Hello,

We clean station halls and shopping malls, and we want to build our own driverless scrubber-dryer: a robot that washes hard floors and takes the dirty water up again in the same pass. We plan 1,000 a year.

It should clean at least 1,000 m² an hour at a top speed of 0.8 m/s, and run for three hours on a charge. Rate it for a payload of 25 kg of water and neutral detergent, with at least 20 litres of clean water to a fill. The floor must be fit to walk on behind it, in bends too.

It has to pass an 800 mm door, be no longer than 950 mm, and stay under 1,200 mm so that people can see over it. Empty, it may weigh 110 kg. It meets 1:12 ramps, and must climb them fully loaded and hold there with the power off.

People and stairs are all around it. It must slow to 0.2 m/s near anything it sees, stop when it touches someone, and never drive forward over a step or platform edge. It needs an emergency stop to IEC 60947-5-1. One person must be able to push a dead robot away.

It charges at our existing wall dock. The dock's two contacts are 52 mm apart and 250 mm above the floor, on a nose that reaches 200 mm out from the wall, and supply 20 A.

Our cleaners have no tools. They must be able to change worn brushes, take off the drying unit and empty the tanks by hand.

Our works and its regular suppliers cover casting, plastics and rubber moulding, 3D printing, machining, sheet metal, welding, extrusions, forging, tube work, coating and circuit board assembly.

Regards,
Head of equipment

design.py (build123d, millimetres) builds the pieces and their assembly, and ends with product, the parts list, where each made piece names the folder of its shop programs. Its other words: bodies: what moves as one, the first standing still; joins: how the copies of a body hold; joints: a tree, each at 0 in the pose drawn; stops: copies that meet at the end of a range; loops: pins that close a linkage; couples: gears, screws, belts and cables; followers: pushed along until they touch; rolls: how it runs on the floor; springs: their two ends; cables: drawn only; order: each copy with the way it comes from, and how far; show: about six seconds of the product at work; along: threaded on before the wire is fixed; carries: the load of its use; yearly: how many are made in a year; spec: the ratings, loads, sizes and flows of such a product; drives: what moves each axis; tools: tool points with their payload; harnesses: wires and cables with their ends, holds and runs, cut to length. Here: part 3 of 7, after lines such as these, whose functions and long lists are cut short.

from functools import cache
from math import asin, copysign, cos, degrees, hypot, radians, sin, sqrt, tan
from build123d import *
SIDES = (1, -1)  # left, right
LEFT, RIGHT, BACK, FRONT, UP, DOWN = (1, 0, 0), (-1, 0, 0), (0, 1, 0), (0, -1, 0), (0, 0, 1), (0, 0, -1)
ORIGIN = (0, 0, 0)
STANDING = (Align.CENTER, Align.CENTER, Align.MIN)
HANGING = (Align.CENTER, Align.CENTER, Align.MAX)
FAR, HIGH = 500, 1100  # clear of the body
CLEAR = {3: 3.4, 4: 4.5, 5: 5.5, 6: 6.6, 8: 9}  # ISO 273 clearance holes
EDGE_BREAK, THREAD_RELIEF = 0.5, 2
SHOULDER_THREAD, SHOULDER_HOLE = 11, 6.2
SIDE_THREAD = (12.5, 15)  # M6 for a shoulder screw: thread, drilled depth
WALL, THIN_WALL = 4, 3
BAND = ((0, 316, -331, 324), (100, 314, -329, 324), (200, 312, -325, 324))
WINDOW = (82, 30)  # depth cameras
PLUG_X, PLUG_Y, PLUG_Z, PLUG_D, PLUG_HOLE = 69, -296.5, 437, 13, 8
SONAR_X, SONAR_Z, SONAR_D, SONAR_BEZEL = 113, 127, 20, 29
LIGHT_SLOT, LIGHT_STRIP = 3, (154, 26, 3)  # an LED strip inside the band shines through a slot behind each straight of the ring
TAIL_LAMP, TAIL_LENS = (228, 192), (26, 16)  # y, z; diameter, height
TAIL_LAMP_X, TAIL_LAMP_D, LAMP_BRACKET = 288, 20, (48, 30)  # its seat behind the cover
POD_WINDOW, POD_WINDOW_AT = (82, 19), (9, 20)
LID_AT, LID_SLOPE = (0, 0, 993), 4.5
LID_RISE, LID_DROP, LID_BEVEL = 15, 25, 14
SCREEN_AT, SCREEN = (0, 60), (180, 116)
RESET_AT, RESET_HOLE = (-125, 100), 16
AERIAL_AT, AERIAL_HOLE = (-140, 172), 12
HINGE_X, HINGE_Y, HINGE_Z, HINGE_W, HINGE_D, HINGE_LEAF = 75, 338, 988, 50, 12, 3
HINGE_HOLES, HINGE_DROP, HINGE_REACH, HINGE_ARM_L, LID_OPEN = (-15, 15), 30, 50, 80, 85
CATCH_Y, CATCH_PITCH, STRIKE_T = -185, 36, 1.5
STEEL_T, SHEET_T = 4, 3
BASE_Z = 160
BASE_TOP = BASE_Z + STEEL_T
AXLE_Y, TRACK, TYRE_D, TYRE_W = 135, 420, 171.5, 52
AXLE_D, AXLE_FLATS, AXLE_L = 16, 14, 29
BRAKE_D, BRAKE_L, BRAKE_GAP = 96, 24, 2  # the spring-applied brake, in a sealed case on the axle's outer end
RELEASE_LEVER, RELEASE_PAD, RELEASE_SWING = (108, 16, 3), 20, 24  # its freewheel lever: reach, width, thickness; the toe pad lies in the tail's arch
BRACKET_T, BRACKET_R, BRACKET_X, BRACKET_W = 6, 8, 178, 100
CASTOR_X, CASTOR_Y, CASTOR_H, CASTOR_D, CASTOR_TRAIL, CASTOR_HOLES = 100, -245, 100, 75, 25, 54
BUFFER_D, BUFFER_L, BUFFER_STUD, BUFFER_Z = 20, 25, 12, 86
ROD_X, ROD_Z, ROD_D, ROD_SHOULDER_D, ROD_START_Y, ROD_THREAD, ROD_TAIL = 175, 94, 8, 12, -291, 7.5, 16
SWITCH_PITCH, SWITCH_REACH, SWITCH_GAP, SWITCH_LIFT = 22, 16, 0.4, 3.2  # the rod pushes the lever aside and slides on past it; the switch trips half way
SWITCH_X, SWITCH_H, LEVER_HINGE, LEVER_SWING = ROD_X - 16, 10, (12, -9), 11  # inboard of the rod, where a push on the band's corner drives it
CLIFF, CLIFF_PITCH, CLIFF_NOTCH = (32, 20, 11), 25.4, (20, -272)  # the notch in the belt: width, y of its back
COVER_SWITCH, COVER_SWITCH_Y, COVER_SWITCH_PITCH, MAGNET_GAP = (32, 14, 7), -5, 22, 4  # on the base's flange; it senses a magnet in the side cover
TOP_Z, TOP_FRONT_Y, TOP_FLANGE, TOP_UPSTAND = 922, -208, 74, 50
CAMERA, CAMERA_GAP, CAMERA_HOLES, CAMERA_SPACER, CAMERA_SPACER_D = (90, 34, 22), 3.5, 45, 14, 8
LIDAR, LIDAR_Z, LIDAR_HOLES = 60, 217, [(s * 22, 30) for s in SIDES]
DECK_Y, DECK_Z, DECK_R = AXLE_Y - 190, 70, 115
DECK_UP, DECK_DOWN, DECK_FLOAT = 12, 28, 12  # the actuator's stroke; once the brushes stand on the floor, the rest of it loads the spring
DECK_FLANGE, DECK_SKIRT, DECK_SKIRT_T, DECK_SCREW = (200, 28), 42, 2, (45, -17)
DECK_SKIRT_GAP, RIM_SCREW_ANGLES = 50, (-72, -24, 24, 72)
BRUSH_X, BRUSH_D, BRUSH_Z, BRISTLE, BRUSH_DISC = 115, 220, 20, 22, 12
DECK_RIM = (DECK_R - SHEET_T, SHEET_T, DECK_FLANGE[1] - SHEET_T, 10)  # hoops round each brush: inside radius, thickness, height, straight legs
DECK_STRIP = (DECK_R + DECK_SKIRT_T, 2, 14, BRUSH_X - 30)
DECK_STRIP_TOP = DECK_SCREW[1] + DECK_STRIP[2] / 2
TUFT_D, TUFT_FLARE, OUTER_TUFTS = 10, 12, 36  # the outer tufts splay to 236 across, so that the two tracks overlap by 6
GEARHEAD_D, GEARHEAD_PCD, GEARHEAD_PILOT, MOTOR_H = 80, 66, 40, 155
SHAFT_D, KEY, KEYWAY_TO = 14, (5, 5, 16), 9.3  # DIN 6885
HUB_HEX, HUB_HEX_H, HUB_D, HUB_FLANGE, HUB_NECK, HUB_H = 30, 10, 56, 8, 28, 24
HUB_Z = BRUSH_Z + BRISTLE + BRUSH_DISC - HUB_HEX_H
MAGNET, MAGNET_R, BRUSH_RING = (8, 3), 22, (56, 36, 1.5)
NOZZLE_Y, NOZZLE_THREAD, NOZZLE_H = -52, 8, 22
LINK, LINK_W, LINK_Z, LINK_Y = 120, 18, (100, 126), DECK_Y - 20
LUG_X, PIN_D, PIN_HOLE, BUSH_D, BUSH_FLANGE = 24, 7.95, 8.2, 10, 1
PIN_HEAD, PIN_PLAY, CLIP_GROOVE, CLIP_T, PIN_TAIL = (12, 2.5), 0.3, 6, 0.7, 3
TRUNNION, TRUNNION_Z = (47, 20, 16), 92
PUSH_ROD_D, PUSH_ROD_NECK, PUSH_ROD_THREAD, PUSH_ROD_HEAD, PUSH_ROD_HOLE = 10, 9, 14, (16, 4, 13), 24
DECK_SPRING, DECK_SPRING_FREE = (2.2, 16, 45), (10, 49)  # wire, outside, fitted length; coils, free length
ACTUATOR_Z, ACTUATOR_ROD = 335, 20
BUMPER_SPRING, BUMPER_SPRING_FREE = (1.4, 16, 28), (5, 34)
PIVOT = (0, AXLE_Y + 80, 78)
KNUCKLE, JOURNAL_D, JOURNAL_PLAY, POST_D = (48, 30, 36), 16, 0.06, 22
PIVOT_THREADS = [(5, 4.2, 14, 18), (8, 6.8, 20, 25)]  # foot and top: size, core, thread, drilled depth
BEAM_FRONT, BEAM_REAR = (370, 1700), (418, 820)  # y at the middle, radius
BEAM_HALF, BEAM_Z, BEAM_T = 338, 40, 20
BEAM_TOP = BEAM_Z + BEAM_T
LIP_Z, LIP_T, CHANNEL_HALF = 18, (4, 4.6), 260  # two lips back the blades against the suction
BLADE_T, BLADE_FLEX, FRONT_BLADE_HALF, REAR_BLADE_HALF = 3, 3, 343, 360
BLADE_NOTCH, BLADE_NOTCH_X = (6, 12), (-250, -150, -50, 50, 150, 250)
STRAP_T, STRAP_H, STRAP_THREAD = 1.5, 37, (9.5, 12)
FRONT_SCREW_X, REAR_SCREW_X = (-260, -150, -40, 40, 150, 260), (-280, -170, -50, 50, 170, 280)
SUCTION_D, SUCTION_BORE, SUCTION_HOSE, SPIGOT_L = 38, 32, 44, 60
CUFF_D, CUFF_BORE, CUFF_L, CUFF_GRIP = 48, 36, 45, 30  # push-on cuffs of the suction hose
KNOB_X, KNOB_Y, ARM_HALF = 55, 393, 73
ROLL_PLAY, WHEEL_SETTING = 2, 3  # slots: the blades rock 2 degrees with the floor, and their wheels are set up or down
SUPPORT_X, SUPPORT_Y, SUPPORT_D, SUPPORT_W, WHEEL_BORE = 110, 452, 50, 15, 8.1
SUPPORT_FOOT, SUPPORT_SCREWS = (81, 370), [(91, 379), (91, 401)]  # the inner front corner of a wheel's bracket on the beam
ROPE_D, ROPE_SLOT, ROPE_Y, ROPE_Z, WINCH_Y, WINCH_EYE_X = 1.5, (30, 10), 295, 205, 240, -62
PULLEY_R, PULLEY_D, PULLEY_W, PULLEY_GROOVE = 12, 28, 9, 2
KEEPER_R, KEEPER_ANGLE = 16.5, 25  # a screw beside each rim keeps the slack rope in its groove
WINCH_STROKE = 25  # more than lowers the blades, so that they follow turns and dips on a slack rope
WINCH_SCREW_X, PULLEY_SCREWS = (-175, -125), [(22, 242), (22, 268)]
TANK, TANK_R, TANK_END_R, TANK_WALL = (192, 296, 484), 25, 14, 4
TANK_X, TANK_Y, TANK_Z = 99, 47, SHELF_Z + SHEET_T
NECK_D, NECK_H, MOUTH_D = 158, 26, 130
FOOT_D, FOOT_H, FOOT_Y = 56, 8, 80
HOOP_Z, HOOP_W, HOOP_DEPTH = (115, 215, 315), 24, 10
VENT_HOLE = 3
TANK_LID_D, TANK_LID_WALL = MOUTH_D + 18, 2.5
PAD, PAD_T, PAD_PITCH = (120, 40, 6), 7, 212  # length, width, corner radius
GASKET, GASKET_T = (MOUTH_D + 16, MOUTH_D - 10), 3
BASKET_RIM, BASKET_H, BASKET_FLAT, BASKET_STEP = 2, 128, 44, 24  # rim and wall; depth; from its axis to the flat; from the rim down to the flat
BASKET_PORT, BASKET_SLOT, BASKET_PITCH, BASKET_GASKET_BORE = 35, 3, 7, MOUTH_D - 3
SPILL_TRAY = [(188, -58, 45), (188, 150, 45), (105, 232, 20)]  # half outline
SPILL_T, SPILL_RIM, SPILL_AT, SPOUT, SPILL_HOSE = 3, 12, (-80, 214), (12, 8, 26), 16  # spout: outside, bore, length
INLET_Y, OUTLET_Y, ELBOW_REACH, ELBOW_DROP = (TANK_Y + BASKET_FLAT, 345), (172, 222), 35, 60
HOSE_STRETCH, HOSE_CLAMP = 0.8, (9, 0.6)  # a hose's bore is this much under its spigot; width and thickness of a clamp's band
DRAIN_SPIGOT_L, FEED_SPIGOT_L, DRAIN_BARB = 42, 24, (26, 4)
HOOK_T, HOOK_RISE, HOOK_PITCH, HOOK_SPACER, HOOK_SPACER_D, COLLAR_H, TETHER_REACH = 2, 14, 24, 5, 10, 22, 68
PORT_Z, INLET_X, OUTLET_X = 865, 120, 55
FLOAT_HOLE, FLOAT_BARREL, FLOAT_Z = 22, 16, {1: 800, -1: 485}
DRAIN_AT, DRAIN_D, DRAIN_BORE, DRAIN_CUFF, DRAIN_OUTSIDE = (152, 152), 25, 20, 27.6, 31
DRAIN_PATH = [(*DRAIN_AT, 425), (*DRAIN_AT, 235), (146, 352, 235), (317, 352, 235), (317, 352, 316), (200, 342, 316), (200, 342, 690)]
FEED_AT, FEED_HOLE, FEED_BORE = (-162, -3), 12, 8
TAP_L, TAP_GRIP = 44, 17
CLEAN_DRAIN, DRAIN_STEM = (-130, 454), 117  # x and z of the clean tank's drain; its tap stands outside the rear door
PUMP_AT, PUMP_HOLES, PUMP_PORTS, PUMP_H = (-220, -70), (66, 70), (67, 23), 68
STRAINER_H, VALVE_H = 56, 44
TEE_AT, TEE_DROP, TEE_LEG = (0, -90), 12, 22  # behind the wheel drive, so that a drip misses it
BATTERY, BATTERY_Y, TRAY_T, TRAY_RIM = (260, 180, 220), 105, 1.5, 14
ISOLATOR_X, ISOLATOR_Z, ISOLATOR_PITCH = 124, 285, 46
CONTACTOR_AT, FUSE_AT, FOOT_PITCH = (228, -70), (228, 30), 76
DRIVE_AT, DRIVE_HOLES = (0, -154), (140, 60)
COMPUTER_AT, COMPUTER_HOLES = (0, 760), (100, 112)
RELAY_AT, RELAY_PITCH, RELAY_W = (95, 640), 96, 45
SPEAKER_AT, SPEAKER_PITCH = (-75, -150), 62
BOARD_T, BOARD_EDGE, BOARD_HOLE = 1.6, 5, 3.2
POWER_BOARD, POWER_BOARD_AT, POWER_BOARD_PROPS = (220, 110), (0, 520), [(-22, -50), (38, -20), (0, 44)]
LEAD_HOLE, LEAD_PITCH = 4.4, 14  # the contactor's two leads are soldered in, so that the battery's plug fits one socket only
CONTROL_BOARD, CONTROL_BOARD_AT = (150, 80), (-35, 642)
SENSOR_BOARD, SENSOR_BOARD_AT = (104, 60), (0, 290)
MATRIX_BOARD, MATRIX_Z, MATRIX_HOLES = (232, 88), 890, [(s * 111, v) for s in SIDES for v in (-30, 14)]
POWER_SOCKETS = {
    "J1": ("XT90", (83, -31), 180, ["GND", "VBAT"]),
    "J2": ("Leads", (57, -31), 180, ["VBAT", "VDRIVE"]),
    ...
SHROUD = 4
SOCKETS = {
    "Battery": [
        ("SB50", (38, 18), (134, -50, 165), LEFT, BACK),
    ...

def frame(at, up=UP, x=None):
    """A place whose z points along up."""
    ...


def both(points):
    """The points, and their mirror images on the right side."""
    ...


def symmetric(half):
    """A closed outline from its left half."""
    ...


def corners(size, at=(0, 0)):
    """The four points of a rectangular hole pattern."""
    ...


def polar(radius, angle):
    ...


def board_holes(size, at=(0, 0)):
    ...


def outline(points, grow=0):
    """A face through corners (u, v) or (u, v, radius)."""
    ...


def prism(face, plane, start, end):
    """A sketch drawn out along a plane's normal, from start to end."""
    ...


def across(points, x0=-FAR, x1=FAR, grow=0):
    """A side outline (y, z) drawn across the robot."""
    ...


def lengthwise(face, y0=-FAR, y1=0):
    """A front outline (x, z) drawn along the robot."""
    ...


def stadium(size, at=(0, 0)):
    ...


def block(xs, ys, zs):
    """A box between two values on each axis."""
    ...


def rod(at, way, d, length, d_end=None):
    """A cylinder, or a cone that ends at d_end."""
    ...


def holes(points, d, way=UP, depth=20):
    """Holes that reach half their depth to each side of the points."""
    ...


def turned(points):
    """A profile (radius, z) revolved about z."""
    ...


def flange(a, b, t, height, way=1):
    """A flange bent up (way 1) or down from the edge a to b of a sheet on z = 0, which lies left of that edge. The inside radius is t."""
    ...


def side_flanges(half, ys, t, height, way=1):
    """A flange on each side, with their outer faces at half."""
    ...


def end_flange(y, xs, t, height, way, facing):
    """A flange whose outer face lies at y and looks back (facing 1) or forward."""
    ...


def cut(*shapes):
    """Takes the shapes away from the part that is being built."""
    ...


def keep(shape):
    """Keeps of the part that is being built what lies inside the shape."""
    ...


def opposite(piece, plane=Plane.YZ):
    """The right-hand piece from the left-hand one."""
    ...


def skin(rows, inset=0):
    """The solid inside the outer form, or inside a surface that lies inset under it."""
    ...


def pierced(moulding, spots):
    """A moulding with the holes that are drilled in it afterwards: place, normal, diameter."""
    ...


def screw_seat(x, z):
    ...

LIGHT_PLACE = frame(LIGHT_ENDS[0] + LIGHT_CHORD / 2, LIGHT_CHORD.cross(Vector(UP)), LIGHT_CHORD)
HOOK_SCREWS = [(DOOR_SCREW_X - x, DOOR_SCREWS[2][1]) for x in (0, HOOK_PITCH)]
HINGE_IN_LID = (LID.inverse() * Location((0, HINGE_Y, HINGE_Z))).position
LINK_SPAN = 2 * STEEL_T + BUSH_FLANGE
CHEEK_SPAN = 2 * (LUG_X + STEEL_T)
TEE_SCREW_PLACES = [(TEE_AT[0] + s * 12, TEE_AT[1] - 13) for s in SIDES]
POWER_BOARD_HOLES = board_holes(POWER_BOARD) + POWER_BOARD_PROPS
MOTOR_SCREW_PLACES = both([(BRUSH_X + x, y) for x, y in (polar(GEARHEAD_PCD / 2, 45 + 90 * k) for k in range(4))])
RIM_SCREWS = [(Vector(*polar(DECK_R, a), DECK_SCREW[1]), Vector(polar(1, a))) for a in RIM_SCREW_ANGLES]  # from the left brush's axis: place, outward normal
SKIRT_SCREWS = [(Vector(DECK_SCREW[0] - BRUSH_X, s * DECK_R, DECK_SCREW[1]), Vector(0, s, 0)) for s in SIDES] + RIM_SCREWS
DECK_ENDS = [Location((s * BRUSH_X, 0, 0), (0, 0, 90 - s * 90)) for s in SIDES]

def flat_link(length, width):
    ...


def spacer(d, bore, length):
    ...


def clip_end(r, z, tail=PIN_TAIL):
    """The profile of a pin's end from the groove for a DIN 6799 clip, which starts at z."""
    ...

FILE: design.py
# ---- Brush deck ----
def make_deck_plate():
    t, (length, height) = SHEET_T, DECK_FLANGE
    with BuildPart() as part:
        with BuildSketch():
            SlotCenterToCenter(2 * BRUSH_X, 2 * DECK_R)
            with GridLocations(0, 2 * DECK_R, 1, 2):
                Rectangle(length + 2 * t, 4 * t, mode=Mode.SUBTRACT)
            with GridLocations(length + t + 1, 2 * DECK_R, 2, 2):
                SlotOverall(7 * t, t + 1, rotation=90, mode=Mode.SUBTRACT)  # bend reliefs
        extrude(amount=t)
        add([end_flange(s * DECK_R, (-length / 2, length / 2), t, height, -1, s) for s in SIDES])
        cut(*holes(both([(BRUSH_X, 0)]), GEARHEAD_PILOT + 0.3), *holes(MOTOR_SCREW_PLACES, CLEAR[6]), *holes(both([(BRUSH_X, NOZZLE_Y)]), NOZZLE_THREAD + 0.4))
        cut(*holes([(x, y, DECK_SCREW[1]) for x, y in corners((2 * DECK_SCREW[0], 2 * DECK_R))], 3, BACK))
        cut(*holes([ORIGIN], PUSH_ROD_HOLE))  # the push rod's head sinks through it as the deck floats
    return part.part


def make_deck_lug():
    """The origin is on the deck, under the link pins."""
    foot = DECK_Z + SHEET_T
    top = LINK_Z[1] - foot + 10
    with BuildPart() as part:
        extrude(outline([(-24, 0), (50, 0), (36, 30, 10), (9, top, 9), (-10, top, 9)]), STEEL_T)
        cut(*holes([(0, z - foot) for z in LINK_Z] + [(DECK_Y - LINK_Y, TRUNNION_Z - foot)], PIN_HOLE))
    return part.part


def make_deck_skirt():
    with BuildPart() as part:
        with BuildSketch():
            SlotCenterToCenter(2 * BRUSH_X, 2 * (DECK_R + DECK_SKIRT_T))
            SlotCenterToCenter(2 * BRUSH_X, 2 * DECK_R, mode=Mode.SUBTRACT)
            with Locations((0, DECK_R)):
                Rectangle(DECK_SKIRT_GAP, 10, mode=Mode.SUBTRACT)  # lets the water out toward the squeegee
        extrude(amount=-DECK_SKIRT)
        cut(*[Pos(0, 0, -SHEET_T) * side * holes([at], CLEAR[3], out)[0] for side in DECK_ENDS for at, out in SKIRT_SCREWS])
    return part.part


def hoop(sizes, top, screws, d):
    """A strip rolled to a U round the left brush, with a hole for each screw."""
    r, t, height, leg = sizes
    with BuildPart() as part:
        with BuildSketch(Plane.XY.offset(top)), Locations((-BRUSH_X, 0)):
            SlotCenterToCenter(2 * BRUSH_X, 2 * (r + t))
            SlotCenterToCenter(2 * BRUSH_X, 2 * r, mode=Mode.SUBTRACT)
        extrude(amount=-height)
        keep(block((-leg, FAR), (-FAR, FAR), (-FAR, FAR)))
        cut(*[holes([at], d, out)[0] for at, out in screws])
    return part.part


def make_deck_rim():
    """Welded under a round end of the deck plate, where it carries the flanges on round the brush."""
    return hoop(DECK_RIM, 0, RIM_SCREWS, 3)


def make_skirt_strip():
    """Clamps half of the skirt to the deck's flanges and rim."""
    return hoop(DECK_STRIP, DECK_STRIP_TOP, SKIRT_SCREWS, CLEAR[3])


def make_deck_link():
    return flat_link(LINK, LINK_W)


def pin(span):
    d, h = PIN_HEAD
    with BuildPart() as part:
        add(turned([(0, -h), (d / 2, -h), (d / 2, 0), (PIN_D / 2, 0), *clip_end(PIN_D / 2, span + PIN_PLAY)]))
    return part.part


def make_link_pin():
    return pin(LINK_SPAN)


def make_actuator_pin():
    return pin(CHEEK_SPAN)


def make_trunnion():
    with BuildPart() as part:
        Box(*TRUNNION)
        cut(*holes([ORIGIN], PUSH_ROD_D + 0.1, depth=40))
        for s in SIDES:
            cut(rod((s * TRUNNION[0] / 2, 0, 0), (-s, 0, 0), 6, SIDE_THREAD[0]), rod((s * TRUNNION[0] / 2, 0, 0), (-s, 0, 0), 5, SIDE_THREAD[1]))
    return part.part


PUSH_ROD_L = TRUNNION[2] + DECK_SPRING[2]


def make_push_rod():
    """Its head lifts the trunnion; the spring round it presses the deck down."""
    (d, h, flats), r, end = PUSH_ROD_HEAD, PUSH_ROD_D / 2, PUSH_ROD_L + PUSH_ROD_THREAD
    neck = [(PUSH_ROD_NECK / 2, 0), (PUSH_ROD_NECK / 2, THREAD_RELIEF), (r, THREAD_RELIEF)]  # an undercut, so that the trunnion seats flat on the head
    thread = [(3.1, PUSH_ROD_L), (3.1, PUSH_ROD_L + THREAD_RELIEF), (4, PUSH_ROD_L + THREAD_RELIEF), (4, end - 0.9), (3.1, end), (0, end)]
    with BuildPart() as part:
        add(turned([(0, -h), (d / 2, -h), (d / 2, 0), *neck, (r, PUSH_ROD_L), *thread]))
        keep(block((-d, d), (-flats / 2, flats / 2), (-FAR, FAR)))
    return part.part


MAGNET_PLACES = [polar(MAGNET_R, 30 + 120 * k) for k in range(3)]


def make_brush_hub():
    with BuildPart() as part:
        with BuildSketch():
            RegularPolygon(HUB_HEX / 2, 6, major_radius=False)
        extrude(amount=HUB_HEX_H)
        add([rod((0, 0, HUB_HEX_H), UP, HUB_D, HUB_FLANGE), rod((0, 0, HUB_HEX_H), UP, HUB_NECK, HUB_H - HUB_HEX_H)])
        cut(rod(ORIGIN, UP, SHAFT_D, HUB_H), block((0, KEYWAY_TO), (-KEY[0] / 2, KEY[0] / 2), (0, HUB_H)))
        cut(*[rod((x, y, HUB_HEX_H), UP, MAGNET[0] + 0.1, MAGNET[1]) for x, y in MAGNET_PLACES])
    return part.part


# ---- Squeegee ----
JOURNAL_L = KNUCKLE[2] + 0.3
PIVOT_POST_L = BASE_Z - PIVOT[2] + KNUCKLE[2] / 2


def make_pivot_post():
    r = (JOURNAL_D - JOURNAL_PLAY) / 2
    with BuildPart() as part:
        add(turned([(0, 0), (r - 1, 0), (r, 1), (r, JOURNAL_L), (POST_D / 2, JOURNAL_L), (POST_D / 2, PIVOT_POST_L), (0, PIVOT_POST_L)]))
        for at, way, (d, core, thread, depth) in zip((ORIGIN, (0, 0, PIVOT_POST_L)), (UP, DOWN), PIVOT_THREADS):
            cut(rod(at, way, d, thread), rod(at, way, core, depth))
    return part.part


def make_knuckle():
    with BuildPart() as part:
        Box(*KNUCKLE)
        cut(*holes([ORIGIN], JOURNAL_D, depth=60))
        for s in SIDES:
            cut(rod((s * KNUCKLE[0] / 2, 0, 0), (-s, 0, 0), 6, SIDE_THREAD[0]), rod((s * KNUCKLE[0] / 2, 0, 0), (-s, 0, 0), 5, SIDE_THREAD[1]))
    return part.part


def make_squeegee_arm():
    """Lies on the beam, and two ears reach forward to the knuckle. Its slots are open behind: a snagged beam pulls free, and takes its wheels along."""
    t, half, y = STEEL_T, KNUCKLE[0] / 2 + 0.5 + STEEL_T, PIVOT[1]
    neck, pivot_z = half - 2 * t, PIVOT[2] - BEAM_TOP
    top = pivot_z + ROLL_PLAY + 10
    with BuildPart() as part:
        extrude(outline(symmetric([(neck, y + 28), (neck, 352, 8), (ARM_HALF, 374, 10), (ARM_HALF, KNOB_Y + 14, 6)])), t)
        add(side_flanges(half, (y + 28, 340), t, top))
        add([across([(y - 10, 2 * t + 0.5, 8), (y + 29, 2 * t + 0.5), (y + 29, top), (y - 10, top, 8)], *sorted((s * half, s * (half - t)))) for s in SIDES])
        cut(*[prism(stadium((d, d + 30), (x, start + 15)), Plane.XY, -1, t + 1) for x, start, d in [(0, SPIGOT_Y, CUFF_D + 2), *both([(KNOB_X, KNOB_Y, CLEAR[6])])]])
        cut(*holes([(0, ROPE_Y)], CLEAR[4]), prism(stadium((PIN_HOLE, PIN_HOLE + ROLL_PLAY), (y, pivot_z + ROLL_PLAY / 2)), Plane.YZ, -FAR, FAR))
    return part.part


def make_support_bracket_left():
    """Screwed on the beam, beside the arm. Its tab hangs down behind for a support wheel."""
    t, (inner, front) = STEEL_T, SUPPORT_FOOT
    root, rear, drop = SUPPORT_X - 2 * t, SUPPORT_Y + 14, BEAM_TOP - SUPPORT_D / 2 - BLADE_FLEX
    with BuildPart() as part:
        extrude(outline([(inner, front, 6), (root, front, 6), (root, rear), (inner, rear, 6)]), t)
        add(flange((root, SUPPORT_Y - 14), (root, rear), t, drop + t + 11 + WHEEL_SETTING, -1))
        cut(*holes(SUPPORT_SCREWS, CLEAR[5]), prism(stadium((SHOULDER_HOLE, SHOULDER_HOLE + 2 * WHEEL_SETTING), (SUPPORT_Y, -drop)), Plane.YZ, 0, FAR))
    return part.part


def make_support_bracket_right():
    return opposite(make_support_bracket_left())


SPIGOT_Y = (BEAM_FRONT[0] + BEAM_REAR[0]) / 2
STRAP_SCREW_Z = BEAM_Z + BEAM_T / 2
FRONT_BLADE = (BEAM_FRONT, -BLADE_T, BLADE_T, FRONT_BLADE_HALF, 0, FRONT_SCREW_X)
REAR_BLADE = (BEAM_REAR, 0, BLADE_T, REAR_BLADE_HALF, 0, REAR_SCREW_X)
FRONT_STRAP = (BEAM_FRONT, -BLADE_T - STRAP_T, STRAP_T, BEAM_HALF, BEAM_TOP - STRAP_H, FRONT_SCREW_X)
REAR_STRAP = (BEAM_REAR, BLADE_T, STRAP_T, BEAM_HALF, BEAM_TOP - STRAP_H, REAR_SCREW_X)


def on_arc(arc, x, z, out=0):
    """A place on a face of the beam, out behind it, with z pointing rearward."""
    y, radius = arc
    normal = Vector(x / radius, cos(asin(x / radius)), 0)
    return frame(Vector(0, y - radius, z) + normal * (radius + out), normal, UP)


def beam_outline(grow=0, half=BEAM_HALF):
    """A crescent between the arcs of the two blades."""
    with BuildSketch() as sketch:
        with Locations((0, SPIGOT_Y)):
            Rectangle(2 * (half + grow), 200)
        for (y, radius), more, mode in ((BEAM_REAR, grow, Mode.INTERSECT), (BEAM_FRONT, -grow, Mode.SUBTRACT)):
            with Locations((0, y - radius)):
                Circle(radius + more, mode=mode)
    return sketch.face()


def beam_channel():
    """The air's way between the two lips, with draft."""
    return Solid.make_loft([(Pos(0, 0, z) * beam_outline(-wall, CHANNEL_HALF)).outer_wire() for z, wall in zip((LIP_Z - 1, BEAM_Z), LIP_T)], ruled=True)


def make_squeegee_beam():
    with BuildPart() as part:
        extrude(Pos(0, 0, LIP_Z) * beam_outline(), BEAM_TOP - LIP_Z)
        cut(beam_channel())
        cut(rod((0, SPIGOT_Y, BEAM_Z), UP, SUCTION_D + 0.1, BEAM_T), *holes(both([(KNOB_X, KNOB_Y, BEAM_TOP)]), 6, depth=60))
        cut(*[rod((*at, BEAM_TOP), DOWN, d, depth) for at in both(SUPPORT_SCREWS) for d, depth in zip((5, 4.2), STRAP_THREAD)])
        for arc, xs, way in ((BEAM_FRONT, FRONT_SCREW_X, UP), (BEAM_REAR, REAR_SCREW_X, DOWN)):
            cut(*[on_arc(arc, x, STRAP_SCREW_Z) * rod(Vector(way) * -1, way, d, depth + 1) for x in xs for d, depth in zip((5, 4.2), STRAP_THREAD)])
    return part.part


def curved_strip(arc, out, t, half, foot, screws):
    """A blade or strap, t thick, that starts out behind a face of the beam."""
    y, radius = arc
    sweep = degrees(asin(half / radius))
    section = outline([(radius + out, foot), (radius + out + t, foot), (radius + out + t, BEAM_TOP), (radius + out, BEAM_TOP)])
    with BuildPart() as part:
        revolve(Pos(0, y - radius) * Rot(0, 0, 90 - sweep) * (Plane.XZ * section), Axis((0, y - radius, 0), UP), 2 * sweep)
        cut(*[on_arc(arc, x, STRAP_SCREW_Z) * holes([ORIGIN], CLEAR[5])[0] for x in screws])
    return part.part


def make_front_blade():
    w, h = BLADE_NOTCH
    with BuildPart() as part:
        add(curved_strip(*FRONT_BLADE))
        cut(*[on_arc(BEAM_FRONT, x, 0) * block((-h, h), (-w / 2, w / 2), (-10, 10)) for x in BLADE_NOTCH_X])
    return part.part


def make_rear_blade():
    return curved_strip(*REAR_BLADE)


def make_front_strap():
    return curved_strip(*FRONT_STRAP)


def make_rear_strap():
    return curved_strip(*REAR_STRAP)


def tube(d, bore, length):
    with BuildPart() as part:
        Cylinder(d / 2, length, align=STANDING)
        cut(rod(ORIGIN, UP, bore, length))
    return part.part


def coil(wire, outside, length):
    return tube(outside, outside - 2 * wire, length)


def make_deck_spring():
    return coil(*DECK_SPRING)


def make_bumper_spring():
    return coil(*BUMPER_SPRING)


def make_suction_spigot():  # takes a 38 mm cuff
    return tube(SUCTION_D, SUCTION_BORE, SPIGOT_L)


def make_support_wheel():
    return spacer(SUPPORT_D, WHEEL_BORE, SUPPORT_W)


def make_rope_pulley():
    with BuildPart() as part:
        add(spacer(PULLEY_D, WHEEL_BORE, PULLEY_W))
        add(Pos(0, 0, (PULLEY_W - PULLEY_GROOVE) / 2) * tube(2 * PULLEY_D, 2 * PULLEY_R - ROPE_D, PULLEY_GROOVE), mode=Mode.SUBTRACT)
    return part.part

PULLEY_PLACES = [frame((-PULLEY_R, WINCH_Y + PULLEY_R, ROPE_Z - 5)), frame((5, ROPE_Y - PULLEY_R, ROPE_Z - PULLEY_R), RIGHT)]
KEEPER_PLACES = [Pos(polar(KEEPER_R, KEEPER_ANGLE - 90)) * PULLEY_PLACES[0], Pos(0, *polar(KEEPER_R, 90 - KEEPER_ANGLE)) * PULLEY_PLACES[1]]


def make_pulley_bracket():
    """A Z: foot on the base plate, web for the upright pulley, shelf for the level one."""
    t, (level, upright), keepers = SHEET_T, [place.position for place in PULLEY_PLACES], [place.position for place in KEEPER_PLACES]
    x, top, rear = upright.X, level.Z, upright.Y + 14
    section = [(30, BASE_TOP), (30, BASE_TOP + t), (x + t, BASE_TOP + t, t), (x + t, top, 2 * t), (-24, top), (-24, top - t), (x, top - t, t), (x, BASE_TOP, 2 * t)]
    with BuildPart() as part:
        add(lengthwise(outline(section), level.Y - 22, rear))
        cut(block((-30, 20), (level.Y + 11, FAR), (top - 3 * t, top + 1)))
        add(across([(level.Y + 15, top - 12), (rear, top - 12), (rear, top + 15, 4), (level.Y + 15, top + 15, 4)], x, x + t))
        cut(*holes([level], SHOULDER_HOLE), *holes([upright], SHOULDER_HOLE, LEFT), *holes(keepers[:1], 4), *holes(keepers[1:], 4, LEFT))
        cut(*holes([(*at, BASE_TOP) for at in PULLEY_SCREWS], CLEAR[4]))
    return part.part


# ---- Water and air ----
def tank_hoop(inset):
    """A groove right round the tank, with flanks at 45 degrees."""
    depth, floor, flank = HOOP_DEPTH + inset, HOOP_W / 2 + inset * tan(radians(22.5)), HOOP_DEPTH + 1
    with BuildPart() as part:
        Box(FAR, FAR, 2 * (floor + flank))
        with BuildSketch() as waist:
            RectangleRounded(TANK[0] - 2 * depth, TANK[1] - 2 * depth, TANK_R - depth)
        extrude(amount=floor, both=True, mode=Mode.SUBTRACT)
        for way in (UP, DOWN):
            extrude(frame(Vector(way) * floor, way, LEFT) * waist.face(), flank, taper=-45, mode=Mode.SUBTRACT)
    return part.part


def tank_form(inset=0):
    """Both tanks come from one mould: a neck on top, two feet that sit in the shelf, and three sunken hoops that bear the suction."""
    w, d, h = TANK
    with BuildPart() as part:
        with Locations((0, 0, inset)):
            Box(w - 2 * inset, d - 2 * inset, h - 2 * inset, align=STANDING)
        fillet(part.edges().filter_by(Axis.Z), TANK_R - inset)
        fillet(part.faces().filter_by(Axis.Z).edges(), TANK_END_R - inset)
        add(turned([(0, h - 20), (NECK_D / 2 + 2, h - 20), (NECK_D / 2 + 2, h - inset), (NECK_D / 2 - inset, h - inset, 1.5 + inset), (NECK_D / 2 - inset, h + NECK_H - inset, 7 - inset), (0, h + NECK_H - inset)]))
        shoulder = FOOT_D / 2 - inset * 2**0.5
        foot = turned([(0, inset - FOOT_H), (shoulder + inset - FOOT_H, inset - FOOT_H, 8 - inset), (shoulder + 8, 8), (0, 8)])
        add([Pos(0, s * FOOT_Y) * foot for s in SIDES])
        cut(*[Pos(0, 0, z) * tank_hoop(inset) for z in HOOP_Z])
    return part.part


def tank_ports(side):
    """The drilled ports of the left (recovery) or right (clean) tank: place, way in, diameter."""
    x0, half = side * TANK_X, TANK[1] / 2
    level = ((0, -half, FLOAT_Z[side] - TANK_Z), BACK, FLOAT_HOLE)
    if side < 0:
        drain = ((CLEAN_DRAIN[0] - x0, half, CLEAN_DRAIN[1] - TANK_Z), FRONT, FEED_HOLE)
        return [level, drain, ((FEED_AT[0] - x0, FEED_AT[1] - TANK_Y, 0), UP, FEED_HOLE), ((0, NECK_D / 2, TANK[2] + NECK_H - 10), FRONT, VENT_HOLE)]
    pipes = [((x - x0, half, PORT_Z - TANK_Z), FRONT, SUCTION_D) for x in (INLET_X, OUTLET_X)]
    return [level, ((DRAIN_AT[0] - x0, DRAIN_AT[1] - TANK_Y, 0), UP, DRAIN_D), *pipes]


def tank(side):
    with BuildPart() as part:
        add(tank_form())
        cut(tank_form(TANK_WALL))
        cut(*holes([(0, 0, TANK[2] + NECK_H)], MOUTH_D), *[holes([at], d, way)[0] for at, way, d in tank_ports(side)])
    return part.part


def make_recovery_tank():
    return tank(1)


def make_clean_tank():
    return tank(-1)


def tank_lid_form(inset=0):
    """A dished plug with a rim and a hollow grip bar."""
    r = MOUTH_D / 2 - 4
    dish = turned([(0, inset - 14), (r - 0.5 - inset, inset - 14, 4 - inset), (r - inset, inset), (FAR, inset), (FAR, -FAR), (0, -FAR)])
    bar = [(Plane.XY.offset(z) * stadium((64 + grow, 8 + grow))).outer_wire() for z, grow in ((-15, 2 * inset + 2), (inset - 1, 2 * inset))]
    return dish + Solid.make_loft(bar, ruled=True)


def make_tank_lid():
    with BuildPart() as part:
        add(tank_lid_form(TANK_LID_WALL))
        cut(tank_lid_form())
        keep(holes([ORIGIN], TANK_LID_D, depth=60)[0])
    return part.part


def basket_form(inset=0):
    """A drafted cup with a flat toward the rear."""
    r, lean = MOUTH_D / 2 - 1 - inset, tan(radians(0.6))
    cup = turned([(0, inset - BASKET_H), (r - BASKET_H * lean, inset - BASKET_H, 5 - inset), (r, inset), (FAR, inset), (FAR, FAR), (0, FAR)])
    flat = BASKET_FLAT - inset
    return cup - across([(flat - BASKET_H * lean, -BASKET_H - BASKET_STEP), (flat, inset - BASKET_STEP), (MOUTH_D, inset - BASKET_STEP), (MOUTH_D, -BASKET_H - BASKET_STEP)])


def basket_moulding():
    reach = MOUTH_D / 2 - 12
    with BuildPart() as part:
        add(basket_form())
        cut(basket_form(BASKET_RIM))
        keep(holes([ORIGIN], GASKET[0], depth=FAR)[0])
        with BuildSketch(Plane.XY.offset(-BASKET_H)):
            for y in range(-6 * BASKET_PITCH, BASKET_FLAT - 6, BASKET_PITCH):
                with Locations((0, y + BASKET_PITCH / 2 - 1)):
                    SlotOverall(round(2 * sqrt(reach**2 - y**2)), BASKET_SLOT)
            Rectangle(10, MOUTH_D, mode=Mode.SUBTRACT)
        extrude(amount=BASKET_RIM, mode=Mode.SUBTRACT)
    return part.part


BASKET_PORT_AT = (INLET_X - TANK_X, BASKET_FLAT, PORT_Z - TANK_Z - TANK[2] - NECK_H - GASKET_T)


def make_debris_basket():
    """Hangs in the tank's mouth. It only goes down with its flat on the end of the inlet pipe, whose wall then covers the rim of its port."""
    return pierced(basket_moulding(), [(BASKET_PORT_AT, BACK, BASKET_PORT)])


def spill_form(inset=0):
    """A shallow pan with drafted sides."""
    return Solid.make_loft([(Plane.XY.offset(z) * outline(symmetric(SPILL_TRAY), -inset - lean)).outer_wire() for z, lean in ((inset, 1), (SPILL_RIM + inset, 0.5))], ruled=True)


def make_spill_tray():
    """Lies on the top frame and grips both necks. What is spilt or slops over leaves by its spout and a hose, under the base."""
    d, bore, length = SPOUT
    with BuildPart() as part:
        add(spill_form())
        cut(spill_form(SPILL_T))
        add(rod(SPILL_AT, DOWN, d + 0.3, length, d - 0.3))
        cut(rod((*SPILL_AT, SPILL_T), DOWN, bore + 0.3, length + SPILL_T, bore - 0.3), *holes(both([(TANK_X, TANK_Y)]), NECK_D - HOSE_STRETCH))
    return part.part


def make_tank_gasket():
    return tube(*GASKET, GASKET_T)


def make_basket_gasket():
    """Stretched over the basket's cup."""
    return tube(GASKET[0], BASKET_GASKET_BORE, GASKET_T)


def make_tank_pad():
    with BuildPart() as part:
        with BuildSketch():
            RectangleRounded(*PAD)
        extrude(amount=PAD_T)
    return part.part


def make_inlet_pipe():
    return tube(SUCTION_D, SUCTION_BORE, INLET_Y[1] - INLET_Y[0])


def make_outlet_pipe():
    return tube(SUCTION_D, SUCTION_BORE, OUTLET_Y[1] - OUTLET_Y[0])


def make_drain_spigot():
    """The hose's clamp sits behind its barb."""
    (d, length), r, bore = DRAIN_BARB, DRAIN_D / 2, DRAIN_BORE / 2
    with BuildPart() as part:
        add(turned([(bore, 0), (r, 0), (r, DRAIN_SPIGOT_L - length), (d / 2, DRAIN_SPIGOT_L - length), (r - EDGE_BREAK, DRAIN_SPIGOT_L), (bore, DRAIN_SPIGOT_L)]))
    return part.part


def make_feed_spigot():
    return tube(FEED_HOLE, FEED_BORE, FEED_SPIGOT_L)


def make_hose_hook():
    """Carries the drain hose by its collar. The origin lies under the outer of its two screws."""
    t, (x, y, _), inner = HOOK_T, Vector(DRAIN_PATH[-1]) - hook_at(), -HOOK_PITCH - 9
    with BuildPart() as part:
        with BuildSketch():
            add(outline([(inner, 2 * t), (x - 45, 2 * t, 10), (x - 20, y - 21, 10), (x + 22, y - 21, 14), (x + 22, y + 20, 4), (inner, y + 20, 6)]))
            with Locations((x, y + 20)):
                SlotCenterToCenter(40, DRAIN_OUTSIDE + 0.6, rotation=90, mode=Mode.SUBTRACT)
        extrude(amount=t)
        add(end_flange(0, (inner, 9), t, HOOK_RISE + 9, 1, -1))
        cut(*holes([(x, 0, HOOK_RISE) for x in (0, -HOOK_PITCH)], CLEAR[5], BACK))
    return part.part


def hook_at():
    x, z = HOOK_SCREWS[0]
    return Vector(x, screw_seat(x, z) + HOOK_SPACER, z - HOOK_RISE)


# ---- Circuit boards ----
def board(size, places, leads=()):
    with BuildPart() as part:
        Box(*size, BOARD_T, align=STANDING)
        cut(*holes(places, BOARD_HOLE), *holes(leads, LEAD_HOLE))
    return part.part


def make_power_board():
    x, y = POWER_SOCKETS["J2"][1]
    return board(POWER_BOARD, POWER_BOARD_HOLES, [(x + s * LEAD_PITCH / 2, y) for s in SIDES])


def make_control_board():
    return board(CONTROL_BOARD, board_holes(CONTROL_BOARD))


def make_sensor_board():
    return board(SENSOR_BOARD, board_holes(SENSOR_BOARD))


def make_matrix_board():
    return board(MATRIX_BOARD, MATRIX_HOLES)


# ---- Bought units ----
def unit(solids, hollows=(), sockets=()):
    """The outside of a bought part."""
    with BuildPart() as part:
        add(solids)
        for _, (w, h), at, out, row in sockets:
            add(frame(at, out, row) * block((-w / 2, w / 2), (-h / 2, h / 2), (-SHROUD - 1, 0)))
            cut(frame(at, out, row) * block((0.8 - w / 2, w / 2 - 0.8), (0.8 - h / 2, h / 2 - 0.8), (-SHROUD, 0)))
        if hollows:
            cut(*hollows)
    return part.part


def slab(size, z0, z1, radius=3, at=(0, 0)):
    """A box with round upright corners."""
    return prism(outline([(at[0] + a * size[0] / 2, at[1] + b * size[1] / 2, radius) for a, b in ((1, 1), (-1, 1), (-1, -1), (1, -1))]), Plane.XY, z0, z1)


def hexagon(flats, z0, z1):
    return prism(outline([polar(flats / 3**0.5, 60 * k) for k in range(6)]), Plane.XY, z0, z1)


def blind(points, way, d, depth):
    return [rod(p, way, d, depth) for p in points]


HUB_GAP = TRACK / 2 - TYRE_W / 2 - BRACKET_X


def make_wheel_stator():
    """Axle, bearings and windings of a hub motor. The origin is the axle's shoulder."""
    flats = block((-FAR, FAR), (-AXLE_FLATS / 2, AXLE_FLATS / 2), (-FAR, FAR))
    inside = [rod((0, 0, HUB_GAP + z), UP, d, h) for z, d, h in ((3, 42, 10), (14, 112, 24), (39, 42, 9))]
    return unit([rod(ORIGIN, DOWN, AXLE_D, AXLE_L) & flats, rod(ORIGIN, UP, 22, HUB_GAP + TYRE_W + BRAKE_GAP), *inside])


def make_wheel_brake():
    """Its springs clamp a disc that turns with the hub, until its coil is fed or its lever is pressed down. The origin is the middle of its outer face."""
    _, w, t = RELEASE_LEVER
    r, stop = BRAKE_D / 2 - 8, 5
    stops = blind([polar(r, s * (RELEASE_SWING / 2 + degrees(asin((w + stop) / 2 / r)))) for s in SIDES], UP, stop, t)
    return unit([rod(ORIGIN, DOWN, BRAKE_D, BRAKE_L), rod(ORIGIN, UP, w, t + 0.1), rod((0, 0, t + 0.1), UP, w + 6, 2), *stops])


def make_brake_lever():
    """Its cam lifts the brake's armature without current, and has a detent at each end. Pressed down it also breaks the coil's circuit, so that the wheel drive won't start."""
    reach, w, t = RELEASE_LEVER
    return unit([rod(ORIGIN, UP, 2 * w, t), block((0, reach), (-w / 2, w / 2), (0, t)), slab((RELEASE_PAD, w), -RELEASE_PAD, t, 4, (reach - RELEASE_PAD / 2, 0))], holes([ORIGIN], w + 0.06))


def make_wheel_rotor():
    return unit([rod(ORIGIN, UP, 140, TYRE_W)], [rod((0, 0, z), UP, d, h) for z, d, h in ((0, 23, TYRE_W), (2.9, 42.06, 45.2), (12, 114, 28))])


def make_tyre():
    return unit([turned([(70, 0), (TYRE_D / 2, 0, 10), (TYRE_D / 2, TYRE_W, 10), (70, TYRE_W)])])


def make_castor_plate():
    kingpin = [rod((0, 0, -3), DOWN, d, h) for d, h in ((46, 3), (14, 13))] + [rod((0, 0, -14), DOWN, 26, 3)]
    return unit([slab((70, 70), -3, 0, 8), *kingpin], holes(corners((CASTOR_HOLES, CASTOR_HOLES)), CLEAR[6]))


CASTOR_AXLE = (0, CASTOR_TRAIL, CASTOR_D / 2 - CASTOR_H)


def make_castor_fork():
    _, y, z = CASTOR_AXLE
    legs = [across([(-18, -12), (18, -12), (y + 13, z - 9, 8), (y - 10, z - 9, 8)], x, x + 2.5) for x in (-16, 13.5)]
    return unit([rod((0, 0, -6.05), DOWN, 52, 7.9), *legs, *holes([CASTOR_AXLE], 8, LEFT, 36)], holes([ORIGIN], 14.1, depth=40))


def make_castor_wheel():
    return unit([turned([(4.05, -13.3), (12, -13.3), (14, -12.5), (CASTOR_D / 2, -12.5, 6), (CASTOR_D / 2, 12.5, 6), (14, 12.5), (12, 13.3), (4.05, 13.3)])])


GEARHEAD_HOLES = [(*polar(GEARHEAD_PCD / 2, 45 + 90 * k), 0) for k in range(4)]
SHAFT_SHOULDER = HUB_Z + HUB_H - DECK_Z - SHEET_T


def make_brush_motor():
    """The origin is the middle of the mounting face."""
    case = turned([(0, -3), (GEARHEAD_PILOT / 2, -3), (GEARHEAD_PILOT / 2, 0), (GEARHEAD_D / 2, 0), (GEARHEAD_D / 2, 55), (38, 57), (38, MOTOR_H, 6), (0, MOTOR_H)])
    return unit([case], blind(GEARHEAD_HOLES, UP, 6, 12) + [rod((0, 0, -3), UP, 20.06, 33), rod((0, 0, 9.95), UP, 30, 10.1)])


def make_brush_shaft():
    end = SHAFT_SHOULDER - HUB_H + 0.5
    key = block((SHAFT_D / 2 - 3, SHAFT_D / 2 + 2), (0.01 - KEY[0] / 2, KEY[0] / 2 - 0.01), (end + 3, end + 3 + KEY[2]))
    return unit([rod((0, 0, SHAFT_SHOULDER), UP, 20, 34), rod((0, 0, 10), UP, 28, 10), rod((0, 0, end), UP, SHAFT_D - 0.02, HUB_H), key], [rod((0, 0, end), UP, 5, 14)])


def make_brush():
    """The origin is at the bristles' tips. Water falls into the ring trough and through its holes."""
    top, r = BRISTLE + BRUSH_DISC, BRUSH_D / 2
    disc = turned([(0, BRISTLE), (r - 3, BRISTLE), (r - 3, top, 4), (62, top), (58, top - 6), (46, top - 6), (42, top), (0, top)])
    tufts = [rod((*polar(radius, 360 * k / count), 0), UP, TUFT_D, BRISTLE) for radius, count in ((r - 23, 32), (r - 37, 24)) for k in range(count)]
    splayed = Solid.extrude(Pos(r - 9, 0, BRISTLE) * Face(Wire.make_circle(TUFT_D / 2)), (TUFT_FLARE, 0, -BRISTLE))
    tufts += [Rot(0, 0, 360 * (k + 0.25) / OUTER_TUFTS) * splayed for k in range(OUTER_TUFTS)]
    return unit([disc, *tufts], [hexagon(HUB_HEX + 0.4, 0, top), make_brush_ring(), *blind([polar(-NOZZLE_Y, 45 * k) for k in range(8)], UP, 9, top)])


def make_brush_ring():
    """The steel ring in a brush's back, on which the hub's magnets pull."""
    d, bore, t = BRUSH_RING
    return unit([rod((0, 0, BRISTLE + BRUSH_DISC), DOWN, d, t)], holes([ORIGIN], bore, depth=100))


ROD_END_Z = TRUNNION_Z + TRUNNION[2] / 2 + DECK_SPRING[2]


def make_deck_actuator():
    """The origin is its eye."""
    reach = ACTUATOR_Z - ROD_END_Z - DECK_UP
    case = [slab((40, 76), -50, -14, 12, (0, 18)), rod((0, 0, -40), DOWN, 30, reach - 40), rod((0, 37, -40), DOWN, 36, 75)]
    eye = [*holes([ORIGIN], 18, LEFT, 2 * LUG_X - 0.6), block((-10, 10), (-8, 8), (-15, 0))]
    return unit(case + eye, [*holes([ORIGIN], 8.05, LEFT, 60), rod((0, 0, -reach), UP, ACTUATOR_ROD + 0.1, 100), rod((0, 0, 40 - reach), UP, 25, DECK_UP + DECK_DOWN + 10)], sockets=SOCKETS["Deck actuator"])


def make_deck_actuator_rod():
    return unit([rod(ORIGIN, UP, ACTUATOR_ROD, 90), rod((0, 0, 80), UP, 24, 10)], [rod(ORIGIN, UP, 8, 16)])


def make_squeegee_actuator():
    """Lies on the base plate, with its rod toward +x. The origin is the eye of the drawn-in rod."""
    floor = BASE_TOP - ROPE_Z
    case = [across(symmetric([(14, floor, 3), (14, 15, 13)]), -124, -50), rod((-60, 0, 0), LEFT, 26, 46)]
    room = [rod((-14, 0, 0), RIGHT, 14.1, 70), rod((-70, 0, 0), LEFT, 19, WINCH_STROKE + 8)]
    return unit(case, room + blind([(x - WINCH_EYE_X, 0, floor) for x in WINCH_SCREW_X], UP, 5, 10), sockets=SOCKETS["Squeegee actuator"])


def make_squeegee_actuator_rod():
    return unit([rod((6, 0, 0), RIGHT, 14, 76), rod((-70, 0, 0), LEFT, 18, 8)], holes([ORIGIN], 5))


def make_battery():
    w, d, h = BATTERY
    with BuildPart() as part:
        Box(w, d, h, align=STANDING)
        fillet(part.edges(), 5)
    return unit([part.part], sockets=SOCKETS["Battery"])


FOOT_HOLES = [(0, s * FOOT_PITCH / 2) for s in SIDES]


def studs(points):
    return [rod(at, UP, d, h) for at in points for d, h in ((12, 2), (6, 14))]


def make_terminal_boot():
    """Grips the end of a stud, and hoods its ring terminal, which leaves along x."""
    return unit([turned([(7.5, 0), (9.5, 0), (9.5, 15, 4), (0, 15), (0, 12), (2.8, 12), (2.8, 8), (7.5, 8)]), block((5, 16), (-6.5, 6.5), (0, 10))], [block((0, 20), (-5, 5), (-1, 8))])


def make_contactor():
    return unit([slab((24, FOOT_PITCH + 14), 0, 4), slab((44, 58), 0, 56, 8), *studs([(0, s * 15, 56) for s in SIDES])], holes(FOOT_HOLES, CLEAR[4]), sockets=SOCKETS["Contactor"])


def make_main_fuse():
    return unit([slab((26, FOOT_PITCH + 14), 0, 4), slab((26, 58), 0, 18), slab((12, 14), 18, 26), *studs([(0, s * 18, 18) for s in SIDES])], holes(FOOT_HOLES, CLEAR[4]))


ISOLATOR_HOLES = both([(ISOLATOR_PITCH / 2, 0, 0)])


def make_isolator():
    terminals = [Rot(180, 0, 0) * stud for stud in studs([(s * 14, 0, 34) for s in SIDES])]
    return unit([slab((56, 48), -34, 0, 6), rod(ORIGIN, UP, 30, 30), slab((8, 28), 30, 44), *terminals], blind(ISOLATOR_HOLES, DOWN, 4, 10))


def make_power_switch():
    """The origin is its seat on the dock plate. Its keyhole lies flush with the rear door."""
    return unit([rod(ORIGIN, UP, 29, 12), rod(ORIGIN, UP, 22, 25), rod(ORIGIN, DOWN, 22, 14), rod(ORIGIN, DOWN, 19, 26)], [slab((1.6, 8), 12, 26, 0.5)])


def make_charge_socket():
    """The origin is its seat on the dock plate. Its sealing cap stands out through the rear door."""
    return unit([turned([(0, 0), (14.5, 0), (14.5, 4), (11, 4), (11, 18), (12, 18), (12, 34, 3), (0, 34)]), rod(ORIGIN, DOWN, 22, 14), rod(ORIGIN, DOWN, 19, 22)])


def make_wheel_drive():
    fins = [block((x - 1, x + 1), (-15, 46), (26, 31)) for x in range(-56, 57, 14)]
    return unit([slab((150, 97), 0, 4), slab((128, 97), 0, 26), *fins], holes(corners(DRIVE_HOLES), CLEAR[4]), sockets=SOCKETS["Wheel drive"])


def make_computer():
    """Its flange slides up under two pegs, and is held by two screws that the front opening shows."""
    fins = [block((x - 1, x + 1), (-46, 46), (42, 52)) for x in range(-54, 55, 9)]
    slots = [prism(stadium((PIN_HOLE, PIN_HOLE + 20), (x, y + 10)), Plane.XY, 0, 4) for x, y in corners(COMPUTER_HOLES)[::2]]
    return unit([slab((120, 124), 0, 4), slab((130, 98), 0, 42, 6), *fins], slots + holes(corners(COMPUTER_HOLES)[1::2], CLEAR[4]), sockets=SOCKETS["Computer"])


def make_safety_relay():
    return unit([slab((RELAY_W, RELAY_PITCH + 12), 0, 4), slab((RELAY_W, 82), 0, 30, 1), slab((RELAY_W, 50), 30, 62, 1)], holes([(0, s * RELAY_PITCH / 2) for s in SIDES], CLEAR[4]), sockets=SOCKETS["Safety relay"])


def make_lidar():
    """Hangs with its window down. The origin is the middle of the case's underside."""
    return unit([slab((LIDAR, LIDAR), 0, 52, 5)], blind([(x, LIDAR / 2, z) for x, z in LIDAR_HOLES], FRONT, 4, 9), sockets=SOCKETS["Lidar"])


def make_lidar_window():
    return unit([turned([(0, 0), (27.5, 0), (21, -41, 2), (0, -41)])])


def make_front_camera():
    """The origin is the middle of its back; three lenses look along z."""
    w, h, depth = CAMERA
    glass = prism(stadium((WINDOW[0] - 2, WINDOW[1] - 2)), Plane.XY, depth, depth + 2.5)
    return unit([slab((w, h), 0, depth, 12), glass], blind(both([(CAMERA_HOLES / 2, 0, 0)]), UP, 3, 8) + blind([(x, 0, depth + 2) for x in (-15, 0, 15)], UP, 7, 1), sockets=SOCKETS["Front camera"])


def make_side_camera():
    """The origin is the middle of its face, which lies under the pod's window."""
    glass = prism(stadium((POD_WINDOW[0] - 3, POD_WINDOW[1] - 1), (0, -0.5)), Plane.XY, 0, 1.5)
    return unit([prism(stadium((POD_WINDOW[0] + 6, 27), (0, -1)), Plane.XY, -4, 0), glass], blind([(x, 0, 1) for x in (-15, 0, 15)], UP, 7, 1))


def snap_barrel(d, length, grip):
    """The barrel of a push-in part. Two springy arms catch behind a wall that is grip thick."""
    r = d / 2
    arm = [(r - 1, 0), (r - 0.3, 0), (r - 0.3, -grip), (r + 0.4, -grip), (r - 0.4, -grip - 2.5), (r - 1, -grip - 2.5)]
    with BuildPart() as part:
        Cylinder(r, length, align=HANGING)
        cut(*[block((s * (r - 1.8), s * d), (-2, 2), (-length, 0)) for s in SIDES])
        add([lengthwise(outline([(s * u, z) for u, z in arm]), -1.4, 1.4) for s in SIDES])
    return part.solids()


def make_sonar():
    bezel = turned([(0, 2), (8, 2), (8.5, 1), (9.5, 1), (10, 3), (SONAR_BEZEL / 2 - 1.5, 3, 1), (SONAR_BEZEL / 2, 0), (0, 0)])
    return unit([bezel, *snap_barrel(SONAR_D - 0.1, 16, WALL + 0.2)])


def make_tail_lamp():
    d, h = TAIL_LENS
    return unit([turned([(0, h), (d / 2, h, 3), (d / 2, 0), (0, 0)]), *snap_barrel(TAIL_LAMP_D - 0.1, 14, STEEL_T + 0.2)], sockets=SOCKETS["Tail lamp"])


def make_light_strip_left():
    """Flat as sold; stuck inside the band's corner, where it also seals the slots."""
    local = LIGHT_PLACE.inverse()
    return unit([prism(stadium(LIGHT_STRIP[:2]), Plane.XY, -30, 30) & local * skin(BAND, WALL)], [local * skin(BAND, WALL + LIGHT_STRIP[2])])


def make_light_strip_right():
    return opposite(make_light_strip_left())


def make_hole_plug():
    return unit([turned([(0, 1.2), (PLUG_D / 2 - 0.8, 1.2, 1), (PLUG_D / 2, 0), (0, 0)]), rod(ORIGIN, DOWN, PLUG_HOLE + 0.06, 6, PLUG_HOLE - 0.06)], [rod(ORIGIN, DOWN, PLUG_HOLE - 2, 6)])


def make_bumper_switch():
    return unit([slab((30, 16), -SWITCH_H / 2, SWITCH_H / 2, 2)], holes(both([(SWITCH_PITCH / 2, 0)]), CLEAR[3], depth=30))


def make_switch_lever():
    """Hinged on the switch, and sprung by its plunger. Its V-shaped nose stands in the way of the bumper rod's end."""
    x, y = -SWITCH_REACH, SWITCH_X - ROD_X + ROD_D / 2 - SWITCH_LIFT
    strip = [(LEVER_HINGE[0], LEVER_HINGE[1] - 0.5), (x, y), (x - 4.5, y + 4.5), (x - 4.1, y + 4.8), (x + 0.2, y + 0.5), LEVER_HINGE]
    return unit([prism(outline(strip), Plane.XY, -4, 4), rod((*LEVER_HINGE, -4), UP, 2, 8)])


def make_cover_switch():
    w, h, t = COVER_SWITCH
    return unit([slab((h, w), 0, t, 2)], holes([(0, s * COVER_SWITCH_PITCH / 2) for s in SIDES], CLEAR[3]))


def make_cliff_sensor():
    """Looks along -y, and is screwed on through its side."""
    w, depth, t = CLIFF
    return unit([slab((w, depth), -t / 2, t / 2, 2)], [*holes(both([(CLIFF_PITCH / 2, 0)]), CLEAR[3]), rod((0, -depth / 2, 0), BACK, 8, 1)], sockets=SOCKETS["Cliff sensor"])


def make_speaker():
    return unit([prism(stadium((SPEAKER_PITCH + 10, 14)), Plane.XY, -4, 0), rod(ORIGIN, DOWN, 50, 8), rod(ORIGIN, DOWN, 30, 20)], holes(both([(SPEAKER_PITCH / 2, 0)]), CLEAR[3]) + [rod(ORIGIN, DOWN, 42, 3)])


def make_screen():
    return unit([slab((SCREEN[0] + 12, SCREEN[1] + 12), 0, 1.5, 8), slab((SCREEN[0] - 1, SCREEN[1] - 1), -14, 0, 4)])


def make_stop_button():
    mushroom = turned([(0, 28), (20, 27, 5), (20, 18), (9, 16), (9, 10), (15, 10), (15, 0), (0, 0)])
    return unit([mushroom, rod(ORIGIN, DOWN, 22, 14), rod(ORIGIN, DOWN, 19, 26)])


def make_reset_button():
    return unit([turned([(0, 2.5), (6, 2.5), (6, 1.5), (9.5, 1.5, 1), (9.5, 0), (0, 0)]), rod(ORIGIN, DOWN, RESET_HOLE, 14), rod(ORIGIN, DOWN, 13, 24)])


def make_buffer():
    """A domed polyurethane stop on a stud."""
    r = BUFFER_D / 2
    return unit([turned([(0, 0), (r, 0), (r, BUFFER_L, r - 1), (0, BUFFER_L)]), rod(ORIGIN, DOWN, 6, BUFFER_STUD)])


def make_aerial():
    return unit([turned([(0, 32), (8, 32, 5), (9, 6, 2), (18, 4, 2), (18, 0), (0, 0)]), rod(ORIGIN, DOWN, AERIAL_HOLE, 12)])


def make_hinge_leaf():
    """The fixed half of a friction hinge, with its pin. The origin is on the axis."""
    r = HINGE_D / 2
    knuckles = [rod((s * HINGE_W / 2, 0, 0), (-s, 0, 0), HINGE_D, 12) for s in SIDES]
    leaf = block((-HINGE_W / 2, HINGE_W / 2), (-r, HINGE_LEAF - r), (-HINGE_DROP - 10, -1)) - block((-13, 13), (-r, r), (-r - 1, 0))
    return unit([*knuckles, leaf, *holes([ORIGIN], 6, LEFT, HINGE_W)], holes([(x, -r, -HINGE_DROP) for x in HINGE_HOLES], CLEAR[5], BACK))


HINGE_SEAT = Rot(LID_SLOPE, 0, 0) * Pos(0, 0, -LID_DROP - HINGE_IN_LID.Z)


def make_hinge_arm():
    """The half that turns with the lid."""
    leaf = block((-HINGE_W / 2, HINGE_W / 2), (-HINGE_ARM_L, -HINGE_REACH + 9), (-HINGE_LEAF, 0)) + block((-12.8, 12.8), (-HINGE_REACH, 0), (-HINGE_LEAF, 0))
    leaf -= holes([(x, -HINGE_REACH) for x in HINGE_HOLES], CLEAR[5])
    return unit([HINGE_SEAT * leaf, *holes([ORIGIN], HINGE_D, LEFT, 25.6)], holes([ORIGIN], 6.04, LEFT, HINGE_W))


STRIKE_PLACE = frame((0, CATCH_Y, LID_AT[2] + CATCH_Y * tan(radians(LID_SLOPE)) - LID_DROP / cos(radians(LID_SLOPE))), (0, *polar(1, 90 + LID_SLOPE)), LEFT)


def make_lid_catch():
    above = Pos(0, -CATCH_Y, -TOP_Z - SHEET_T) * STRIKE_PLACE * block((-50, 50), (-50, 50), (-STRIKE_T, 50))
    return unit([slab((CATCH_PITCH + 10, 16), 0, 4), slab((24, 16), 0, 45)], [above, *holes(both([(CATCH_PITCH / 2, 0)]), CLEAR[3])])


def make_catch_strike():
    return unit([slab((30, 20), -STRIKE_T, 0)])


def make_water_pump():
    """The motor lies toward the front. Inlet and outlet are on top of the head."""
    inlet, outlet = PUMP_PORTS
    head = slab((56, 84), 4, PUMP_H, 8, (0, (inlet + outlet) / 2))
    ports = blind([(0, y, PUMP_H) for y in PUMP_PORTS], DOWN, 12, 10) + blind([(0, y, PUMP_H) for y in PUMP_PORTS], DOWN, 7, 30)
    return unit([slab((78, 84), 0, 4), head, rod((0, 5, 30), FRONT, 54, 70)], [*ports, rod((0, outlet, PUMP_H - 26), BACK, 6, inlet - outlet), *holes(corners(PUMP_HOLES), CLEAR[4])], sockets=SOCKETS["Water pump"])


def make_feed_tap():
    """Push-in ball valve. The origin is the end of the spigot that it hangs on."""
    lever = [rod((0, 0, -5), RIGHT, 12, 16), block((-20, -16), (-4, 4), (-20, 10))]
    return unit([rod((0, 0, TAP_GRIP), DOWN, 22, TAP_L), *lever], [rod(ORIGIN, UP, FEED_HOLE - 0.06, TAP_GRIP), rod(ORIGIN, DOWN, FEED_BORE, TAP_L)])


def make_drain_tap():
    """Push-in ball valve on a stem, drawn shut. The origin is the end of the spigot that it grips; a hose can be pushed into its outlet."""
    start, length = -DRAIN_STEM, 36
    body = [rod((0, 0, TAP_GRIP), DOWN, 22, TAP_GRIP + 10), rod(ORIGIN, DOWN, FEED_HOLE, DRAIN_STEM + 5), rod((0, 0, start), DOWN, 22, length)]
    lever = [rod((0, 0, start - 12), RIGHT, 12, 16), block((-20, -16), (-10, 10), (start - 16, start - 8))]
    bores = [rod(ORIGIN, UP, FEED_HOLE - 0.06, TAP_GRIP), rod(ORIGIN, DOWN, FEED_BORE, DRAIN_STEM + 8), rod((0, 0, start - length), UP, FEED_HOLE, TAP_GRIP)]
    return unit([*body, *lever], bores)


def make_strainer():
    return unit([turned([(3, -8), (6, -8), (6, 0), (18, 0, 4), (18, 40, 4), (9, 40), (9, STRAINER_H), (3, STRAINER_H)])])


def make_water_valve():
    return unit([rod(ORIGIN, DOWN, 12, 8), slab((26, 26), 0, 30), rod(ORIGIN, UP, 14, VALVE_H), rod((0, -10, 16), FRONT, 26, 36)], holes([ORIGIN], 5, depth=120), sockets=SOCKETS["Water valve"])


def make_water_tee():
    """Hangs under the shelf."""
    legs = [rod((0, 0, -TEE_DROP), way, 14, TEE_LEG) for way in (LEFT, RIGHT, BACK)]
    bores = [*holes([(0, 0, -TEE_DROP)], 6, LEFT, 60), rod((0, 0, -TEE_DROP), BACK, 5, 30)]
    return unit([*legs, slab((16, 16), -TEE_DROP - 8, 0), slab((34, 16), -4, 0, at=(0, -10))], bores + holes([Vector(p) - Vector(TEE_AT) for p in TEE_SCREW_PLACES], CLEAR[3]))


def make_water_nozzle():
    return unit([rod(ORIGIN, DOWN, NOZZLE_THREAD, 10), hexagon(13, 0, 6), rod(ORIGIN, UP, 12, NOZZLE_H)], holes([ORIGIN], 4, depth=60))
